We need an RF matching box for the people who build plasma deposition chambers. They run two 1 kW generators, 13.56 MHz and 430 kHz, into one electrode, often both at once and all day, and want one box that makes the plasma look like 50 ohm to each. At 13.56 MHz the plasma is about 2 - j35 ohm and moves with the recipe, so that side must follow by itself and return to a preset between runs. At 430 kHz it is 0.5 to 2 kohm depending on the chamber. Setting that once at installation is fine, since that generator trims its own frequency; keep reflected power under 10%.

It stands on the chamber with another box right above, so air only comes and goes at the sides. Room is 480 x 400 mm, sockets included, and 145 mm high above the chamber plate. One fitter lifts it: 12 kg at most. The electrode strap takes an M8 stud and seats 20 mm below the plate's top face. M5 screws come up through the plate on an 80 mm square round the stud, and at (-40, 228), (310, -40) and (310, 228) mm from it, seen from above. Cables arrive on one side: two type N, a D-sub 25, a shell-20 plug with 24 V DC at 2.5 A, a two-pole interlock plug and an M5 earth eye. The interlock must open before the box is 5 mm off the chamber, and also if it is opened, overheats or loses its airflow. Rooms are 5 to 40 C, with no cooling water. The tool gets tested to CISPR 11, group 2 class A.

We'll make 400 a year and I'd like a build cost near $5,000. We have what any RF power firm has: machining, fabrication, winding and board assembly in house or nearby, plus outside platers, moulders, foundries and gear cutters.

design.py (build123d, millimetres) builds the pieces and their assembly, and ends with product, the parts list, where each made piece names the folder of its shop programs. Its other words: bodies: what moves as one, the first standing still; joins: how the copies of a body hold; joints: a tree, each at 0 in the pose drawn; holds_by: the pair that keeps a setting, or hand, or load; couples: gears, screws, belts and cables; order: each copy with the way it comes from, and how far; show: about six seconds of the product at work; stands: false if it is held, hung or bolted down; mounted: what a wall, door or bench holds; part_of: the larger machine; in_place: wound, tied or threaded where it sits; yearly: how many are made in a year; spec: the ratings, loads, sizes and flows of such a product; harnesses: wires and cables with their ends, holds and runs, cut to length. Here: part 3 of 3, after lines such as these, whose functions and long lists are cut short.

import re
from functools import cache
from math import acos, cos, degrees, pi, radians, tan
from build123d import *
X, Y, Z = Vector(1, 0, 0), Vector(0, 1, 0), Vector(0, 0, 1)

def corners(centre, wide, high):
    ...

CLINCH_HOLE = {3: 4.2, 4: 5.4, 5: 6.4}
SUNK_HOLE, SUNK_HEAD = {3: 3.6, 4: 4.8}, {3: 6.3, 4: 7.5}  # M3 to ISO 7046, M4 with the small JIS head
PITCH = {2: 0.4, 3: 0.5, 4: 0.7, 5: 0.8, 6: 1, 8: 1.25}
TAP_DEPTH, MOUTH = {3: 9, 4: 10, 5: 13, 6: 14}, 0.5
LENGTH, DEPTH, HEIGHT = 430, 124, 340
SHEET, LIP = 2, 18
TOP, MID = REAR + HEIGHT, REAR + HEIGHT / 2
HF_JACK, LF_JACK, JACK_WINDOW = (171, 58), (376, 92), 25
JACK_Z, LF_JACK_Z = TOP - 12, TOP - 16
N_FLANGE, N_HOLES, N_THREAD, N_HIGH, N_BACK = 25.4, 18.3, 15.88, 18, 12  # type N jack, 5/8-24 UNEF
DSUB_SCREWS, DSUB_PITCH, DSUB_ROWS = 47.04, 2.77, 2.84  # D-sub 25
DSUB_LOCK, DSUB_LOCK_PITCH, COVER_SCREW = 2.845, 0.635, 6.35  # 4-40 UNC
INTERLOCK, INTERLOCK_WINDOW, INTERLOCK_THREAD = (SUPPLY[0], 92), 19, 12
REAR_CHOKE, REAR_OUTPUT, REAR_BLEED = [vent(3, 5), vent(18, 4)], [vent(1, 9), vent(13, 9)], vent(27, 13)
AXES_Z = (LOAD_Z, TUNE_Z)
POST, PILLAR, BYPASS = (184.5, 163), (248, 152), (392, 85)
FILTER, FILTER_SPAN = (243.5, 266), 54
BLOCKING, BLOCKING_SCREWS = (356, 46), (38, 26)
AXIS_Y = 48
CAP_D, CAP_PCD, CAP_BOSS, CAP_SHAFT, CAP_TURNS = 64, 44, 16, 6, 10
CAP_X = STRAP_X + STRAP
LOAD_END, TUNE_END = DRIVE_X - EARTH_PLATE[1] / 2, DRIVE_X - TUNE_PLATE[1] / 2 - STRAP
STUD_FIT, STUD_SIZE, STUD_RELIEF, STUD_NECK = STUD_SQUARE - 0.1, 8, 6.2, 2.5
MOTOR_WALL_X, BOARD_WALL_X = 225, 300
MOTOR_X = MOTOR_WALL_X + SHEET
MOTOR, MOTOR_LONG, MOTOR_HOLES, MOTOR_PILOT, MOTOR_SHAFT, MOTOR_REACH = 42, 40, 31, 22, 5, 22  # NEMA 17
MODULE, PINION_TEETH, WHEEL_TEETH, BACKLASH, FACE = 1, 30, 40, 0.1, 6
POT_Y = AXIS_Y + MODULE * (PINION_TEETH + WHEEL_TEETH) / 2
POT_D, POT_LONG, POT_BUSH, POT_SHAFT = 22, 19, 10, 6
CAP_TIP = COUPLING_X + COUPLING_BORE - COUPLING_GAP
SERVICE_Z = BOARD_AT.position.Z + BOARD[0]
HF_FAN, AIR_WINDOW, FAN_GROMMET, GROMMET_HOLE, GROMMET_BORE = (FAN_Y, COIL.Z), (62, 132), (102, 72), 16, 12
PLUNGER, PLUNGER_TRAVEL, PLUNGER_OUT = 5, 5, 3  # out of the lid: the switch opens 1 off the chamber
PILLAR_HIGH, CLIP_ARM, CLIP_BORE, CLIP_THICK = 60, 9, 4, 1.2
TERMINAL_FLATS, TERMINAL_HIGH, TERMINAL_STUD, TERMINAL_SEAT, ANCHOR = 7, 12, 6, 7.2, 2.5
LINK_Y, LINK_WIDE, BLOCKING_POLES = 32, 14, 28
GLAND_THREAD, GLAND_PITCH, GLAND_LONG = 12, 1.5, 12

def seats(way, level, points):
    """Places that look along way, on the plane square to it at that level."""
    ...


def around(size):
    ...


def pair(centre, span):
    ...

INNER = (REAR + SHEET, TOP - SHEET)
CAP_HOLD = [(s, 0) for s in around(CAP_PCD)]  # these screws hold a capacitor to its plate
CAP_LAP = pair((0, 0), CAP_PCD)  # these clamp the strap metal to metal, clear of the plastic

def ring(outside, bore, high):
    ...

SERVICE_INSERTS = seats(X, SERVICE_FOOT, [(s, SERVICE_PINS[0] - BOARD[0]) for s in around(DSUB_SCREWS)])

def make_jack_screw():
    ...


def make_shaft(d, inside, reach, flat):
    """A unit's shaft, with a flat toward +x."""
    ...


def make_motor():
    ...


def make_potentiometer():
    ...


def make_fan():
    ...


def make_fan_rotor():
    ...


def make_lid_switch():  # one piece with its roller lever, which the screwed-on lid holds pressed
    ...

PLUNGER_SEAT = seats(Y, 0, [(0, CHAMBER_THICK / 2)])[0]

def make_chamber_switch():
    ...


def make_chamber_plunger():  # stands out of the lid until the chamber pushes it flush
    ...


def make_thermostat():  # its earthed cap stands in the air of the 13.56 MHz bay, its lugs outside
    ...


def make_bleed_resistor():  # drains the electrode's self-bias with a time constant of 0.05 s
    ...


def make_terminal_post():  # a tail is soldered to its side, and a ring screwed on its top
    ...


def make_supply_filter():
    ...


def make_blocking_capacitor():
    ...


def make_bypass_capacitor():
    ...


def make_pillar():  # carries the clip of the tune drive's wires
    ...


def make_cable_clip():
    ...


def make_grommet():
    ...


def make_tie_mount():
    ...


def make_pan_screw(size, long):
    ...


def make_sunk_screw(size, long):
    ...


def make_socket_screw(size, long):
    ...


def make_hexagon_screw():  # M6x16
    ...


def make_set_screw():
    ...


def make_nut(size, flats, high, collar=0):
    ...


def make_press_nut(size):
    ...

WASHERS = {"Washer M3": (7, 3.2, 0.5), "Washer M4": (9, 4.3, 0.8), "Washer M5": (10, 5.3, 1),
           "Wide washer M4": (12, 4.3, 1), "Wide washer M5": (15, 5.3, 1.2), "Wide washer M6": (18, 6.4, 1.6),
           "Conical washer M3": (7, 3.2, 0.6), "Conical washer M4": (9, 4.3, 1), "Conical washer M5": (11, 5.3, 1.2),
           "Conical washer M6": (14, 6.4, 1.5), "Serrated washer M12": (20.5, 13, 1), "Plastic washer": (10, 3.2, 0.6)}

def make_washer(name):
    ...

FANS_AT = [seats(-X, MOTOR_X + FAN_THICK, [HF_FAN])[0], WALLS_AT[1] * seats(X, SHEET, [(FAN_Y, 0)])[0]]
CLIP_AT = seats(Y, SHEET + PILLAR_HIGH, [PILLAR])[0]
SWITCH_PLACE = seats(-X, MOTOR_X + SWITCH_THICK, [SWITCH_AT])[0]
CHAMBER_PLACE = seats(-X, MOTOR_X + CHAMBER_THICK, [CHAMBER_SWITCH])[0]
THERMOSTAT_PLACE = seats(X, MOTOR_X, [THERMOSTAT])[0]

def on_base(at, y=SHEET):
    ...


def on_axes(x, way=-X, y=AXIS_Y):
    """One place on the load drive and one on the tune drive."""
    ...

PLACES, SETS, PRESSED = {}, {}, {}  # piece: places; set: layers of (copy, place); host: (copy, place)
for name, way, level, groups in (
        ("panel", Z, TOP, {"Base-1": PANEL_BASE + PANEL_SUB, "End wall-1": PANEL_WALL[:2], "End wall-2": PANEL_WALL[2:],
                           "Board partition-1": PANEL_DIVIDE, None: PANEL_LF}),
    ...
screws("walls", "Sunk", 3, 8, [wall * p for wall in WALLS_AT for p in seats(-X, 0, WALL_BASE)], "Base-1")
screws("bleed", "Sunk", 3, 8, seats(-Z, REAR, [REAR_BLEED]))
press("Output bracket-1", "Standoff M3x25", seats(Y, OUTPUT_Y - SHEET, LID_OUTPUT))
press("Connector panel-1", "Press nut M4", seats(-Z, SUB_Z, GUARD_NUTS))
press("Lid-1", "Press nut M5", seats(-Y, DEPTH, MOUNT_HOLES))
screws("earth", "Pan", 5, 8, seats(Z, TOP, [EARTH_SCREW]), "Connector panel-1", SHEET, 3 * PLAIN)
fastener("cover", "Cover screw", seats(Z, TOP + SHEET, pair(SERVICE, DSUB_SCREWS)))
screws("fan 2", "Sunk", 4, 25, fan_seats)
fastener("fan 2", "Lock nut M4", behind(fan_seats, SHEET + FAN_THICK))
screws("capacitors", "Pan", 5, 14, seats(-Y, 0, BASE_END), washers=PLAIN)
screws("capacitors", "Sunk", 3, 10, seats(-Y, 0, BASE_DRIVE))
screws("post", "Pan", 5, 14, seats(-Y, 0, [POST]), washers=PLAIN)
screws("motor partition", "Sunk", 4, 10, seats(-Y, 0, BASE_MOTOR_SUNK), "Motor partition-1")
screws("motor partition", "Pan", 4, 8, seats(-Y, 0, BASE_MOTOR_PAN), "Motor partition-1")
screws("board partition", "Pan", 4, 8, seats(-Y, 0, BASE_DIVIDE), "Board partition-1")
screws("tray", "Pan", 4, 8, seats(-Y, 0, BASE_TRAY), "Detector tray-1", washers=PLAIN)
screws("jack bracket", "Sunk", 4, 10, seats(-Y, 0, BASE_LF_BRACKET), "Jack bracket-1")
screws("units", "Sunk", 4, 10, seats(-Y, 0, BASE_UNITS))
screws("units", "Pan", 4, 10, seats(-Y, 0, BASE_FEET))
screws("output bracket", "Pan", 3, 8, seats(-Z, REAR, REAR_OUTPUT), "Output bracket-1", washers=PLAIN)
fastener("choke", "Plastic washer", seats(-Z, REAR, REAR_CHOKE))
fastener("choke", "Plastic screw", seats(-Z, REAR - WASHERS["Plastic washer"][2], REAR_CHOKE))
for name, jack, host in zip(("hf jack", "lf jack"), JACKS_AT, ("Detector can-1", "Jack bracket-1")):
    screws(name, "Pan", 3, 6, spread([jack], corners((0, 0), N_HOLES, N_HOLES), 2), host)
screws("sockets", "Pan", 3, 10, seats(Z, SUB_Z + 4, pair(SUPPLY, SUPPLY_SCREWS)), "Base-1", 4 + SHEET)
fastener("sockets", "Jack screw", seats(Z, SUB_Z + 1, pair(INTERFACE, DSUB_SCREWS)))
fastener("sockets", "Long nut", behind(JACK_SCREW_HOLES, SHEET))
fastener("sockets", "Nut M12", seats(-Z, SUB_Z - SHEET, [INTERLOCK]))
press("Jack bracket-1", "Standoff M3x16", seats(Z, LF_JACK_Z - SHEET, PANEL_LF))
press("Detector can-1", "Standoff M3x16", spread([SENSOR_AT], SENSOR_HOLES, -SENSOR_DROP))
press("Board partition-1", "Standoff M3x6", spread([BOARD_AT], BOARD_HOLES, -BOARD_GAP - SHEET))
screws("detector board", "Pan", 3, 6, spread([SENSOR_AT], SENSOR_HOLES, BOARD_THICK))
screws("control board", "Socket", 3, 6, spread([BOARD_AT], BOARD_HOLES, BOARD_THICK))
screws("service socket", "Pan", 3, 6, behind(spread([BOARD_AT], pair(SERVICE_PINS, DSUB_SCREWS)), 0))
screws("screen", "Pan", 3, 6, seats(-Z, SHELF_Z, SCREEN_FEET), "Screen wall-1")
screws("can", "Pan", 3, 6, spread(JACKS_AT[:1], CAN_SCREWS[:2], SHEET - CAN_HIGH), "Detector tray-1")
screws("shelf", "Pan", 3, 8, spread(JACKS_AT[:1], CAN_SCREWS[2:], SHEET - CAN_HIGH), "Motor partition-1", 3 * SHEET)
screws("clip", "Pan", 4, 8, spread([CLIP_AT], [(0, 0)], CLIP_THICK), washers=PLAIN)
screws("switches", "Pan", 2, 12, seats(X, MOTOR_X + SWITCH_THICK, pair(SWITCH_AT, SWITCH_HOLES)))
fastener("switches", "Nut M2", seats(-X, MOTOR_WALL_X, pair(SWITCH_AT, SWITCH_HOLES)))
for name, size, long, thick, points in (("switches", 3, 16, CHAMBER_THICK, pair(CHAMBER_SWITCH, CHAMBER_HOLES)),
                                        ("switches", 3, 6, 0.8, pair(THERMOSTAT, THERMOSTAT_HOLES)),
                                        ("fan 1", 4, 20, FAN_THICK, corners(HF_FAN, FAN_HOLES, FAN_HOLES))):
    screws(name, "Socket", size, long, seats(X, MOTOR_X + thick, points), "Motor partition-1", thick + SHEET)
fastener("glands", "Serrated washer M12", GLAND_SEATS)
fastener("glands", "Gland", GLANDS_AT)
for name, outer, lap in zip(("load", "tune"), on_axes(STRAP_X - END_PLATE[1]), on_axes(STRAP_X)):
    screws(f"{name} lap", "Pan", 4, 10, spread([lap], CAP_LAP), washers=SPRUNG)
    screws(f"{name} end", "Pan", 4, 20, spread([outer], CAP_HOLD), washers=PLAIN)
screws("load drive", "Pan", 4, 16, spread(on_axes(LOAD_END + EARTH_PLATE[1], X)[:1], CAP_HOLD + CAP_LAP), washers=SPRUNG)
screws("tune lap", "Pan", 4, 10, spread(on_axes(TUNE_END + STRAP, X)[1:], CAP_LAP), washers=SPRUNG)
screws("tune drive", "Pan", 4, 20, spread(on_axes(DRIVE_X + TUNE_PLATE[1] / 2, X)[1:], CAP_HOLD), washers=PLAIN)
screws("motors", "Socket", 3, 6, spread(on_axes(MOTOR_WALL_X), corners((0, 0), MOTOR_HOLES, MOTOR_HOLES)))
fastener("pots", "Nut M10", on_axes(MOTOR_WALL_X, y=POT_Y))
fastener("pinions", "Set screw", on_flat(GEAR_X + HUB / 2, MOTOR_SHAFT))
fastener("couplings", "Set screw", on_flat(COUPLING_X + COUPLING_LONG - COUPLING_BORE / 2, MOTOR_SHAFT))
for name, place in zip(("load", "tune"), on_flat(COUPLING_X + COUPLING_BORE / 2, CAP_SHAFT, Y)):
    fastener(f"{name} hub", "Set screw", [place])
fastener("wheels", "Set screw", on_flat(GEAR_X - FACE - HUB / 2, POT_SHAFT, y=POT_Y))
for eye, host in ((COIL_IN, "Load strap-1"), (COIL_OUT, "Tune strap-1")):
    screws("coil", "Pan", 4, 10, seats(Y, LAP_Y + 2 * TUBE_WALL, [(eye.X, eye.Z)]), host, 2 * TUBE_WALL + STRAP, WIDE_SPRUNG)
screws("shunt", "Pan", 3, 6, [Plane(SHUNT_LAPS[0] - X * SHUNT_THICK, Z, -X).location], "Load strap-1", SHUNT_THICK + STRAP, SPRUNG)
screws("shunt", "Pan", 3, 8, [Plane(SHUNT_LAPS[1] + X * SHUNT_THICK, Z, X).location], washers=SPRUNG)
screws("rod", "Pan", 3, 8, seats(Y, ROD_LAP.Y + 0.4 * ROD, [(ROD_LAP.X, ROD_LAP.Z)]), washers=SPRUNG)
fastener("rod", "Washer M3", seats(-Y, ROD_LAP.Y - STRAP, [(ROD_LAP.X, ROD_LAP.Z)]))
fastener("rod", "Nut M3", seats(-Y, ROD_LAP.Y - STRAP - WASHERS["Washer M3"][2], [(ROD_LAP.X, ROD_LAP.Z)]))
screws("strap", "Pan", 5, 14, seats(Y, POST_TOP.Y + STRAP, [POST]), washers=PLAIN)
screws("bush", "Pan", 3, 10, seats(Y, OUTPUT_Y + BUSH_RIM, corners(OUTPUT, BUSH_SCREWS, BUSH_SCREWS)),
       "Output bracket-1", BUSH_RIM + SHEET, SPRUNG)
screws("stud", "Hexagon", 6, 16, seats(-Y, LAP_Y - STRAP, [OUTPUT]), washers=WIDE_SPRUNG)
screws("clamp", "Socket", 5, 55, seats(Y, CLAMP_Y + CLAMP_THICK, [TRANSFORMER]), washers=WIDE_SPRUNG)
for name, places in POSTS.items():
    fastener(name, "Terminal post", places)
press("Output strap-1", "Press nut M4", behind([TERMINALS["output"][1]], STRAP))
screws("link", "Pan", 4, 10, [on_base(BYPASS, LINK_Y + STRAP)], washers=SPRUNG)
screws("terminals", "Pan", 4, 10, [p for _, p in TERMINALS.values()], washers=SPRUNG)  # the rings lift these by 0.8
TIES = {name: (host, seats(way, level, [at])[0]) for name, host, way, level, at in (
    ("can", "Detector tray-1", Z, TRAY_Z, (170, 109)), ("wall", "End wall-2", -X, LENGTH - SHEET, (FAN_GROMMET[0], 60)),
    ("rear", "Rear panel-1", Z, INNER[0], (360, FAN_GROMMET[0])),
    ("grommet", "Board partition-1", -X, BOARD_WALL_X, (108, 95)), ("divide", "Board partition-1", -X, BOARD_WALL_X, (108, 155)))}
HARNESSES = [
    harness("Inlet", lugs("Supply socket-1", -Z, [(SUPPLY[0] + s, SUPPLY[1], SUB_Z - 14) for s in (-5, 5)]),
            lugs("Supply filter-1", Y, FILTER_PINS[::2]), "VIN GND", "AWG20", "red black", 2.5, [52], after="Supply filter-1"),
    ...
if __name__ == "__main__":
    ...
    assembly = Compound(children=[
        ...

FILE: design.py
        on_axes(LOAD_END, X)[0] * Rot(0, 0, -90) * make_shaft(CAP_SHAFT, 10, CAP_TIP - LOAD_END, 9),  # Load shaft-1
        on_axes(TUNE_END, X)[1] * Rot(0, 0, -90) * make_shaft(CAP_SHAFT, 10, CAP_TIP - TUNE_END, 9),  # Tune shaft-1
        *[p * make_motor() for p in on_axes(MOTOR_X)],  # Motor
        *[p * make_shaft(MOTOR_SHAFT, 30, MOTOR_REACH, 20) for p in on_axes(MOTOR_X)],  # Motor shaft
        *[p * make_potentiometer() for p in on_axes(MOTOR_X, y=POT_Y)],  # Potentiometer
        *[p * make_shaft(POT_SHAFT, 10, 21, 11) for p in on_axes(MOTOR_X, y=POT_Y)],  # Potentiometer shaft
        *[p * make_fan() for p in FANS_AT],  # Fan
        *[p * make_fan_rotor() for p in FANS_AT],  # Fan rotor
        SWITCH_PLACE * make_lid_switch(),  # Lid switch-1
        CHAMBER_PLACE * make_chamber_switch(),  # Chamber switch-1
        CHAMBER_PLACE * PLUNGER_SEAT * make_chamber_plunger(),  # Chamber plunger-1
        THERMOSTAT_PLACE * make_thermostat(),  # Thermostat-1
        Pos(*REAR_BLEED, INNER[0]) * make_bleed_resistor(),  # Bleed resistor-1
        *[p * make_terminal_post() for p in PLACES["Terminal post"]],  # Terminal post
        on_base(FILTER) * make_supply_filter(),  # Supply filter-1
        on_base(BLOCKING) * make_blocking_capacitor(),  # Blocking capacitor-1
        on_base(BYPASS) * make_bypass_capacitor(),  # Bypass capacitor-1
        on_base(PILLAR) * make_pillar(),  # Pillar-1
        CLIP_AT * make_cable_clip(),  # Cable clip-1
        seats(X, BOARD_WALL_X, [FAN_GROMMET])[0] * make_grommet(),  # Grommet-1
        *[p * make_tie_mount() for _, p in TIES.values()],  # Tie mount
        *[p * make_sunk_screw(3, 8) for p in PLACES["Sunk screw M3x8"]],  # Sunk screw M3x8
        *[p * make_sunk_screw(3, 10) for p in PLACES["Sunk screw M3x10"]],  # Sunk screw M3x10
        *[p * make_sunk_screw(4, 10) for p in PLACES["Sunk screw M4x10"]],  # Sunk screw M4x10
        *[p * make_sunk_screw(4, 25) for p in PLACES["Sunk screw M4x25"]],  # Sunk screw M4x25
        *[p * make_pan_screw(2, 12) for p in PLACES["Pan screw M2x12"]],  # Pan screw M2x12
        *[p * make_pan_screw(3, 6) for p in PLACES["Pan screw M3x6"]],  # Pan screw M3x6
        *[p * make_pan_screw(3, 8) for p in PLACES["Pan screw M3x8"]],  # Pan screw M3x8
        *[p * make_pan_screw(3, 10) for p in PLACES["Pan screw M3x10"]],  # Pan screw M3x10
        *[p * make_pan_screw(4, 8) for p in PLACES["Pan screw M4x8"]],  # Pan screw M4x8
        *[p * make_pan_screw(4, 10) for p in PLACES["Pan screw M4x10"]],  # Pan screw M4x10
        *[p * make_pan_screw(4, 16) for p in PLACES["Pan screw M4x16"]],  # Pan screw M4x16
        *[p * make_pan_screw(4, 20) for p in PLACES["Pan screw M4x20"]],  # Pan screw M4x20
        *[p * make_pan_screw(5, 8) for p in PLACES["Pan screw M5x8"]],  # Pan screw M5x8
        *[p * make_pan_screw(5, 14) for p in PLACES["Pan screw M5x14"]],  # Pan screw M5x14
        *[p * make_socket_screw(3, 6) for p in PLACES["Socket screw M3x6"]],  # Socket screw M3x6
        *[p * make_socket_screw(3, 16) for p in PLACES["Socket screw M3x16"]],  # Socket screw M3x16
        *[p * make_socket_screw(4, 20) for p in PLACES["Socket screw M4x20"]],  # Socket screw M4x20
        *[p * make_socket_screw(5, 55) for p in PLACES["Socket screw M5x55"]],  # Socket screw M5x55
        *[p * make_hexagon_screw() for p in PLACES["Hexagon screw M6x16"]],  # Hexagon screw M6x16
        *[p * make_pan_screw(DSUB_LOCK, COVER_SCREW) for p in PLACES["Cover screw"]],  # Cover screw
        *[p * make_pan_screw(3, 10) for p in PLACES["Plastic screw"]],  # Plastic screw
        *[p * make_set_screw() for p in PLACES["Set screw"]],  # Set screw
        *[p * make_jack_screw() for p in PLACES["Jack screw"]],  # Jack screw
        *[p * make_nut(3, 5, 10) for p in PLACES["Long nut"]],  # Long nut
        *[p * make_nut(4, 7, 3.2, 1.8) for p in PLACES["Lock nut M4"]],  # Lock nut M4
        *[p * make_nut(2, 4, 1.6) for p in PLACES["Nut M2"]],  # Nut M2
        *[p * make_nut(3, 5.5, 2.4) for p in PLACES["Nut M3"]],  # Nut M3
        *[p * make_nut(10, 16, 5) for p in PLACES["Nut M10"]],  # Nut M10
        *[p * make_nut(12, 18, 6) for p in PLACES["Nut M12"]],  # Nut M12
        *[p * make_press_nut(3) for p in PLACES["Press nut M3"]],  # Press nut M3
        *[p * make_press_nut(4) for p in PLACES["Press nut M4"]],  # Press nut M4
        *[p * make_press_nut(5) for p in PLACES["Press nut M5"]],  # Press nut M5
        *[p * ring(CLINCH_HOLE[3], 3, 6) for p in PLACES["Standoff M3x6"]],  # Standoff M3x6
        *[p * ring(CLINCH_HOLE[3], 3, 16) for p in PLACES["Standoff M3x16"]],  # Standoff M3x16
        *[p * ring(CLINCH_HOLE[3], 3, 25) for p in PLACES["Standoff M3x25"]],  # Standoff M3x25
        *[p * make_washer("Washer M3") for p in PLACES["Washer M3"]],  # Washer M3
        *[p * make_washer("Washer M4") for p in PLACES["Washer M4"]],  # Washer M4
        *[p * make_washer("Washer M5") for p in PLACES["Washer M5"]],  # Washer M5
        *[p * make_washer("Wide washer M4") for p in PLACES["Wide washer M4"]],  # Wide washer M4
        *[p * make_washer("Wide washer M5") for p in PLACES["Wide washer M5"]],  # Wide washer M5
        *[p * make_washer("Wide washer M6") for p in PLACES["Wide washer M6"]],  # Wide washer M6
        *[p * make_washer("Conical washer M3") for p in PLACES["Conical washer M3"]],  # Conical washer M3
        *[p * make_washer("Conical washer M4") for p in PLACES["Conical washer M4"]],  # Conical washer M4
        *[p * make_washer("Conical washer M5") for p in PLACES["Conical washer M5"]],  # Conical washer M5
        *[p * make_washer("Conical washer M6") for p in PLACES["Conical washer M6"]],  # Conical washer M6
        *[p * make_washer("Serrated washer M12") for p in PLACES["Serrated washer M12"]],  # Serrated washer M12
        *[p * make_washer("Plastic washer") for p in PLACES["Plastic washer"]],  # Plastic washer
    ])


# ---------------------------------------------------------------- product

def put(names, way=None, travel=60):
    return {"put": names.split(", "), **({"from": way, "travel": travel} if way is not None else {})}


def along_axes(layer):
    """One step for each direction from which these fasteners come."""
    ways = {}
    for copy, place in layer:
        ways.setdefault(tuple(round(c) for c in place.z_axis.direction), []).append(copy)
    long = re.search(r"x(\d+)", copy)
    return [{"put": names, "from": way, "travel": int(long[1]) + 3 if long else 18} for way, names in ways.items()]


def fasten(*names):
    return [step for name in names for layer in SETS[name] for step in along_axes(layer)]


def with_nuts(host, *steps):
    """A sheet piece, its press nuts and what else is fitted to it aside."""
    return {"group": host[:-2].lower() + host[-2:].replace("-1", ""), "steps": [put(host), *along_axes(PRESSED[host]), *steps]}


def made(material, finish, names):
    return {n: {"folder": n.lower().replace(" ", "_"), "material": material, "finish": finish} for n in names.split(", ")}


def unit(bought, material, finish, grams, threads=()):
    return {"bought": bought, "material": material, "finish": finish, "grams": grams, "threads": list(threads)}


def threads(d, start, end, at=((0, 0),), male=False, pitch=None):
    return [{"male": male, "d": d, "pitch": pitch or PITCH[d], "from": [*p, start], "to": [*p, end]} for p in at]


def capacitor_threads(long):
    return threads(4, 0, 10, CAP_HOLD + CAP_LAP) + threads(4, long, long - 10, CAP_HOLD + CAP_LAP)


STEEL, BRASS = "stainless steel 304", "brass C360"
N_JACK = "type N jack, four-hole flange, solder cup, 50 ohm"
DSUB = "D-sub 25 socket with solder cups"
LOCK = "circular socket, 2 poles, M12x1 panel thread"
LOAD_CAP = "vacuum variable capacitor 150-1500 pF 5 kV 60 A, 10 turns between its own stops"
TUNE_CAP = "vacuum variable capacitor 50-500 pF 8 kV 60 A, 10 turns between its own stops"
STEPPER = "stepper motor NEMA 17, 0.4 N m, 1 A, 24 V drive, 5 W"
POT = "potentiometer 10 kohm, 10 turns, 6 mm shaft"
AXIAL_FAN = "fan 80x80x15 24 V 3 W with rotor lock sensor"
DOOR_SWITCH = "interlock switch with sprung plunger, closes after 2 of its 5 mm, 30 V 3 A"
STANDARDS = {"Pan screw": "ISO7045", "Socket screw": "ISO4762", "Hexagon screw": "ISO4017", "Washer": "ISO7089",
             "Press nut": "CLINCH", "Standoff": "STANDOFF"}
DIN_WASHERS = {"Wide washer": "wide washer DIN 9021", "Conical washer": "conical spring washer DIN 6796",
               "Serrated washer": "serrated lock washer DIN 6798"}
SUNK_STANDARD = {3: "ISO 7046", 4: "JIS small head"}
DRIVES = list(enumerate(("load", "tune"), 1))

product = {
    "name": "Two-frequency automatic RF matching unit",
    "yearly": 400,
    "pieces": {
        **made("aluminium 5052-H32", "aluminium",
               "Base, Connector panel, Rear panel, End wall, Lid, Service cover, Motor partition, Board partition, "
               "Detector tray, Detector can, Jack bracket, Output bracket, Screen wall"),
        **made("aluminium 6061-T6", "aluminium", "Earth plate, Earth block, Feed tube"),
        **made("copper", "silver", "Load strap, Tune strap, Output strap, Link strap, Coil, Shunt coil, Sense rod"),
        **made(BRASS, "silver", "Output stud, Rod ferrule"),
        **made(BRASS, "brass", "Pinion"),
        **made("acetal (POM)", "white plastic", "Gear wheel"),
        **made("PEI", "#c8861e plastic", "End plate, Tune plate, Choke cheek, Choke former, Toroid clamp"),
        **made("PEEK", "#c9b99a plastic", "Motor hub, Coupling cross, Capacitor hub, Strap post"),
        **made("PTFE", "white plastic", "Output bush"),
        **made("G10 laminate", "#a9b877 plastic", "Transformer foot, Inductor foot"),
        **made("filament-wound GRP", "#a9b877 plastic", "Inductor former, Shunt former"),
        **made("silicone", "#b5452a rubber", "Toroid pad"),
        **made("copper winding", "copper", "Transformer winding, Inductor winding, Choke winding, Sense winding"),
        **made("FR4", "green plastic", "Control board, Detector board"),
        "N jack": unit(N_JACK, BRASS, "brass", 28, threads(N_THREAD, N_HIGH - 1.5, N_HIGH - 9, male=True, pitch=1.058)),
        "N dielectric": unit(N_JACK, "PTFE", "white plastic", 1),
        "N contact": unit(N_JACK, "phosphor bronze", "gold", 1),
        "Interface socket": unit(DSUB, "steel DC01", "nickel", 9),
        "Interface insert": unit(DSUB, "PBT-GF30", "white plastic", 5),
        "Service socket": unit("D-sub 25 socket, right-angle, 4-40 UNC jack posts, M3 board inserts", "PBT-GF30", "nickel", 18,
                               threads(DSUB_LOCK, TOP - SERVICE_Z, 1, pair((0, 0), DSUB_SCREWS), pitch=DSUB_LOCK_PITCH)
                               + [{"male": False, "d": 3, "pitch": PITCH[3], "from": p.position, "to": p.position - X * 6}
                                  for p in SERVICE_INSERTS]),
        "Supply socket": unit("circular power socket, shell 20, 7 poles, 24 V 5 A", "PBT-GF30", "black plastic", 22),
        "Interlock socket": unit(LOCK, BRASS, "nickel", 12, threads(INTERLOCK_THREAD, 0, -10, male=True, pitch=1)),
        "Interlock insert": unit(LOCK, "PBT-GF30", "black plastic", 2),
        "Load capacitor": unit(LOAD_CAP, "copper", "silver", 1100, capacitor_threads(LOAD_END - CAP_X)),
        "Tune capacitor": unit(TUNE_CAP, "copper", "silver", 1000, capacitor_threads(TUNE_END - CAP_X)),
        "Load shaft": unit(LOAD_CAP, STEEL, "steel", 6),
        "Tune shaft": unit(TUNE_CAP, STEEL, "steel", 7),
        "Motor": unit(STEPPER, "mild steel S235", "black paint", 270, threads(3, 0, -5, corners((0, 0), MOTOR_HOLES, MOTOR_HOLES))),
        "Motor shaft": unit(STEPPER, STEEL, "steel", 8),
        "Potentiometer": unit(POT, BRASS, "#2a56a8 plastic", 18, threads(POT_BUSH, 0, 8, male=True, pitch=0.75)),
        "Potentiometer shaft": unit(POT, STEEL, "steel", 6),
        "Fan": unit(AXIAL_FAN, "PBT-GF30", "black plastic", 55),
        "Fan rotor": unit(AXIAL_FAN, "PBT-GF30", "black plastic", 30),
        "Lid switch": unit("subminiature microswitch with roller lever, 30 V 3 A", "PBT-GF30", "black plastic", 3),
        "Chamber switch": unit(DOOR_SWITCH, "PBT-GF30", "black plastic", 7),
        "Chamber plunger": unit(DOOR_SWITCH, "acetal (POM)", "white plastic", 0.5),
        "Thermostat": unit("bimetal thermostat for air, opens at 60 C, 30 V 3 A", "bakelite", "aluminium", 6),
        "Bleed resistor": unit("high-voltage resistor 4.7 Mohm 10 kV, M3 end cap", "ceramic steatite", "#7a3020 plastic", 5,
                               threads(3, 0, TAP_DEPTH[3])),
        "Terminal post": unit("hexagon spacer M4x12, male and female, tinned", BRASS, "tin", 3.5,
                              threads(4, 0, -TERMINAL_STUD, male=True) + threads(4, TERMINAL_HIGH, 2)),
        "Screen gasket": unit("self-adhesive EMI strip 10x3, conductive fabric over foam", "foam", "grey plastic", 0.5),
        "Supply filter": unit("DC line filter 50 V 5 A", "steel DC01", "nickel", 70, threads(4, 0, 10, pair((0, 0), FILTER_SPAN))),
        "Blocking capacitor": unit("mica RF capacitor 10 nF 5 kV 10 A", "cast epoxy", "#7a3020 plastic", 110,
                                   threads(4, 0, 10, corners((0, 0), *BLOCKING_SCREWS))
                                   + threads(4, LINK_Y - SHEET, 20, [(s, 0) for s in around(BLOCKING_POLES)])),
        "Bypass capacitor": unit("ceramic doorknob capacitor 200 pF 7.5 kV", "ceramic steatite", "#b5452a plastic", 60,
                                 threads(4, 0, 10) + threads(4, LINK_Y - SHEET, 20)),
        "Transformer core": unit("ferrite ring core R63x38x25 MnZn", "ceramic ferrite MnZn", "dark grey paint", 240),
        "Sense core": unit("ferrite ring core R16x9.6x6.3 NiZn", "ceramic ferrite NiZn", "dark grey paint", 4),
        "Pillar": unit("hexagon spacer M4x60", "aluminium 6061-T6", "aluminium", 8,
                       threads(4, 0, 10) + threads(4, PILLAR_HIGH, PILLAR_HIGH - 10)),
        "Gland": unit("brass cable gland M12x1.5, long thread", BRASS, "nickel", 18,
                      threads(GLAND_THREAD, 0, -GLAND_LONG, male=True, pitch=GLAND_PITCH)),
        "Grommet": unit("rubber grommet 12x16x2", "rubber", "black rubber", 1),
        "Cable clip": unit("nylon P-clip 4", "PA6", "white plastic", 0.4),
        "Tie mount": unit("self-adhesive cable tie mount 13x13", "PA6", "white plastic", 0.3),
        "Jack screw": unit("D-sub jack screw, 4-40 UNC socket, M3 stud", BRASS, "nickel", 1, threads(3, 0, -7.5, male=True)),

        "Cover screw": unit("pan head cross-recess screw 4-40 UNC x 1/4", STEEL, "stainless steel", 0.6,
                            threads(DSUB_LOCK, 0, -COVER_SCREW, male=True, pitch=DSUB_LOCK_PITCH)),
        "Long nut": unit("hexagon spacer M3x10, tapped through", BRASS, "nickel", 1.2, threads(3, 0, 10)),
        "Plastic screw": unit("PEEK pan head screw M3x10", "PEEK", "#c9a26a plastic", 0.2, threads(3, 0, -10, male=True)),
        "Plastic washer": unit("PTFE washer 3.2x10x0.6", "PTFE", "white plastic", 0.1),
        **{f"Sunk screw M{d}x{n}": unit(f"countersunk cross-recess screw M{d}x{n}, {SUNK_STANDARD[d]}", STEEL, "stainless steel",
                                        d * d * n / 150, threads(d, (d - SUNK_HEAD[d]) / 2, -n, male=True))
           for d, n in ((3, 8), (3, 10), (4, 10), (4, 25))},
        **{n: {"bought": n.replace(kind, standard), "material": "stainless spring steel 301" if "Wide" not in n else STEEL,
               "finish": "stainless steel"} for kind, standard in DIN_WASHERS.items() for n in WASHERS if n.startswith(kind)},
        **{n: {"bought": n.replace(kind, standard), "finish": "stainless steel"}
           for kind, standard in STANDARDS.items() for n in PLACES if n.startswith(kind)},
        "Set screw": {"bought": "ISO4026 M3x6 with nylon patch"},
        "Lock nut M4": {"bought": "ISO10511 M4"},
        "Nut M2": {"bought": "ISO4032 M2"},
        "Nut M3": {"bought": "ISO4032 M3"},
        "Nut M10": {"bought": "ISO4035 M10x0.75"},
        "Nut M12": {"bought": "ISO4035 M12x1"},
    },
    "bodies": {
        "case": ["Base-1"],
        **{f"{n} drive": [f"Motor shaft-{i}", f"Pinion-{i}", f"Motor hub-{i}", f"Coupling cross-{i}", f"Capacitor hub-{i}",
                          f"{n.title()} shaft-1", *[f"Set screw-{i + k}" for k in (0, 2, 4)]] for i, n in DRIVES},
        **{f"{n} sensor": [f"Potentiometer shaft-{i}", f"Gear wheel-{i}", f"Set screw-{i + 6}"] for i, n in DRIVES},
        **{f"rotor {i}": [f"Fan rotor-{i}"] for i in (1, 2)},
        "plunger": ["Chamber plunger-1"],
    },
    "joins": [
        # Self-clinching: the sheet flows into an undercut of the shank, which is drawn plain
        *[[copy, host, "press"] for host, nuts in PRESSED.items() for copy, _ in nuts],
        # Soft solder
        ["Rod ferrule-1", "N contact-1", "solder"], ["Sense rod-1", "Rod ferrule-1", "solder"],
        ["Sense rod-1", "Detector board-1", "solder"], ["Service socket-1", "Control board-1", "solder"],
        # Their own adhesive pads
        *[[f"Tie mount-{i}", host, "glue"] for i, (host, _) in enumerate(TIES.values(), 1)],
        ["Screen gasket-1", "Screen wall-1", "glue"],
        # Varnish and epoxy
        ["Shunt former-1", "Shunt coil-1", "glue"],
        ["Sense winding-1", "Sense core-1", "glue"], ["Sense winding-1", "Detector board-1", "glue"],
        ["Transformer winding-1", "Transformer core-1", "glue"], ["Choke winding-1", "Choke former-1", "glue"],
        ["Inductor winding-1", "Inductor former-1", "glue"], ["Inductor former-1", "Inductor foot-1", "glue"],
        *[["Choke former-1", f"Choke cheek-{i}", "glue"] for i in (1, 2)],
    ],
    "joints": [
        # Each capacitor has its own stops, and its lead screw holds the setting.
        *[{"name": n, "type": "hinge", "on": "case", "moves": f"{n} drive", "at": [MOTOR_X, AXIS_Y, AXES_Z[i - 1]], "axis": X,
           "range": around(360 * CAP_TURNS), "holds_by": [f"{n.title()} capacitor-1", f"{n.title()} shaft-1"]} for i, n in DRIVES],
        # The gears use 7.5 of each potentiometer's 10 turns.
        *[{"name": f"{n} position", "type": "hinge", "on": "case", "moves": f"{n} sensor", "at": [MOTOR_X, POT_Y, AXES_Z[i - 1]],
           "axis": X, "range": around(360 * CAP_TURNS * PINION_TEETH / WHEEL_TEETH)} for i, n in DRIVES],
        *[{"name": f"fan {i}", "type": "hinge", "on": "case", "moves": f"rotor {i}", "at": p.position, "axis": p.z_axis.direction}
          for i, p in enumerate(FANS_AT, 1)],
        {"name": "seated", "type": "slide", "on": "case", "moves": "plunger", "at": (CHAMBER_PLACE * PLUNGER_SEAT).position,
         "axis": -Y, "range": [0, PLUNGER_TRAVEL]},
    ],
    "couples": [{"follows": f"{n} position", "drive": n, "ratio": -PINION_TEETH / WHEEL_TEETH,
                 "between": [f"Gear wheel-{i}", f"Pinion-{i}"]} for i, n in DRIVES],
    "order": [
        put("Base-1"), *along_axes(PRESSED["Base-1"]),
        put("Interface socket-1, Interface insert-1, Supply socket-1, Interlock socket-1, Interlock insert-1", Z),
        *fasten("sockets"),
        # Parts that stand on the base
        {"group": "transformer", "steps": [
            put("Transformer core-1"), {"put": ["Transformer winding-1"], "in_place": "wound"},
            put("Toroid pad-1", -Y), put("Toroid pad-2", Y), put("Transformer foot-1", -Y), put("Toroid clamp-1", Y),
            *fasten("clamp", "transformer")]},
        {"group": "inductor", "steps": [
            put("Inductor former-1"), {"put": ["Inductor winding-1"], "in_place": "wound"}, put("Inductor foot-1", -Y),
            *fasten("inductor")]},
        put("@transformer", Y, DEPTH), put("@inductor", Y, DEPTH),
        put("Blocking capacitor-1, Bypass capacitor-1, Earth block-1, Supply filter-1, Pillar-1", Y, DEPTH),
        *fasten("units"), put("Link strap-1", Y, DEPTH), *fasten("link"),
        with_nuts("Jack bracket-1", put("N jack-2, N dielectric-2, N contact-2", Z), *fasten("lf jack")),
        put("@jack bracket", Y, DEPTH), *fasten("jack bracket"),
        # Drives and controller
        with_nuts("Motor partition-1", put("Lid switch-1, Chamber switch-1, Chamber plunger-1, Thermostat-1", X), *fasten("switches"),
                  put("Fan-1, Fan rotor-1", X), *fasten("fan 1"),
                  put("Motor-1, Motor shaft-1, Motor-2, Motor shaft-2", X), *fasten("motors"),
                  put("Potentiometer-1, Potentiometer shaft-1, Potentiometer-2, Potentiometer shaft-2", X), *fasten("pots"),
                  put("Pinion-1, Pinion-2", -X), *fasten("pinions"), put("Gear wheel-1, Gear wheel-2", -X), *fasten("wheels"),
                  put("Motor hub-1, Motor hub-2", -X), *fasten("couplings")),
        put("@motor partition", Y, DEPTH), *fasten("motor partition"), put("Cable clip-1", Y, DEPTH), *fasten("clip"),
        {"group": "controller", "steps": [put("Control board-1"), put("Service socket-1", -X), *fasten("service socket")]},
        with_nuts("Board partition-1", put("Grommet-1", X, 10), put("@controller", -X), *fasten("control board")),
        {"put": ["@board partition"], "path": [X * -4, Y * DEPTH]},
        put("Feed tube-1", Y, DEPTH), *fasten("glands", "board partition"),
        # Capacitors: lowered in, then slid onto their couplings
        put("Coupling cross-1, Coupling cross-2", -X, 10),
        {"group": "shunt coil", "steps": [put("Shunt coil-1"), put("Shunt former-1", X, DEPTH)]},
        with_nuts("Load strap-1", put("Load capacitor-1, Load shaft-1", X), *fasten("load lap"),
                  put("End plate-1", -X), *fasten("load end"), put("Earth plate-1", X), put("Capacitor hub-1", X),
                  *fasten("load hub", "load drive"), put("@shunt coil", Y), *fasten("shunt")),
        {"put": ["@load strap"], "path": [X * -11, Y * DEPTH]},
        with_nuts("Output strap-1"),
        with_nuts("Output bracket-1", put("Output bush-1", Y), *fasten("bush"),
                  put("Output stud-1", Y), put("@output strap", -Y), *fasten("stud")),
        with_nuts("Tune strap-1", put("Strap post-1", -Y), *fasten("strap"),
                  put("Tune capacitor-1, Tune shaft-1", -X), put("@output bracket", -X, 80), *fasten("tune lap"),
                  put("End plate-2", -X), *fasten("tune end"), put("Tune plate-1", X), *fasten("tune drive"),
                  put("Capacitor hub-2", X), *fasten("tune hub")),
        {"put": ["@tune strap"], "path": [X * -11, Y * DEPTH]},
        *fasten("capacitors", "post"), put("Coil-1", Y, DEPTH), *fasten("coil"),
        # Detector
        {"group": "sensor", "steps": [
            put("Sense core-1"), {"put": ["Sense winding-1"], "in_place": "wound"}, put("Detector board-1", Z)]},
        with_nuts("Detector can-1", put("N jack-1, N dielectric-1, N contact-1", Z), *fasten("hf jack"),
                  put("Rod ferrule-1", -Z), put("@sensor", -Z), *fasten("detector board"), put("Sense rod-1", -Z)),
        with_nuts("Screen wall-1", put("Screen gasket-1", Z)),
        with_nuts("Detector tray-1", put("@detector can", Z), *fasten("can"), put("@screen wall", Z), *fasten("screen")),
        {"put": ["@detector tray"], "path": [Z * 3, Y * DEPTH]}, *fasten("tray", "shelf", "rod"),
        # Rear panel, walls, connector panel and lid
        {"group": "choke", "steps": [put("Choke former-1"), {"put": ["Choke winding-1"], "in_place": "wound"},
                                     put("Choke cheek-1", -X), put("Choke cheek-2", X), *fasten("feed")]},
        with_nuts("Rear panel-1", put("@choke", Z), *fasten("choke"), put("Bleed resistor-1", Z), *fasten("bleed")),
        put("@rear panel", -Z), *fasten("rear", "output bracket", "terminals"),
        with_nuts("End wall-1"),
        with_nuts("End wall-2", put("Fan-2, Fan rotor-2", -X), *fasten("fan 2")),
        put("@end wall", -X), put("@end wall-2", X), *fasten("walls"),
        *[put(f"Tie mount-{i}", p.z_axis.direction, 25) for i, (_, p) in enumerate(TIES.values(), 1)],
        with_nuts("Connector panel-1"), put("@connector panel", Z), *fasten("panel", "earth"),
        put("Service cover-1", Z), *fasten("cover"),
        with_nuts("Lid-1"), put("@lid", Y), *fasten("lid"),
    ],
    "show": [{"move": {"seated": PLUNGER_OUT}, "seconds": 0.5},
             {"move": {"load": 1260, "tune": -1080, "fan 1": 1440, "fan 2": 1440}, "seconds": 2.5},
             {"move": {"load": 1000, "tune": -780, "fan 1": 2160, "fan 2": 2160}, "seconds": 1.2},
             {"move": {"load": -900, "tune": 720, "fan 1": 3600, "fan 2": 3600}, "seconds": 2.5}],
    "harnesses": HARNESSES,
    "stands": False,
    "mounted": ["Lid-1"],
    "part_of": "plasma deposition chamber",
    "spec": {
        "size": [LENGTH, None, 362], "grams": 10000, "volts": 24, "watts": 60, "range_c": [5, 40],
        "mates": [["N jack-1", "N jack", [*HF_JACK, JACK_Z + N_HIGH], Z],
                  ["N jack-2", "N jack", [*LF_JACK, LF_JACK_Z + N_HIGH], Z],
                  ["Output stud-1", f"M{STUD_SIZE}"],
                  *[["Motor partition-1", "NEMA 17 mount", [MOTOR_X, AXIS_Y, z], X] for z in AXES_Z]],
        "work": [{"drive": n, "by": "motor", "out": n, "travel": 360 * CAP_TURNS, "newtons": 150, "rated": 400} for _, n in DRIVES],
    },
}
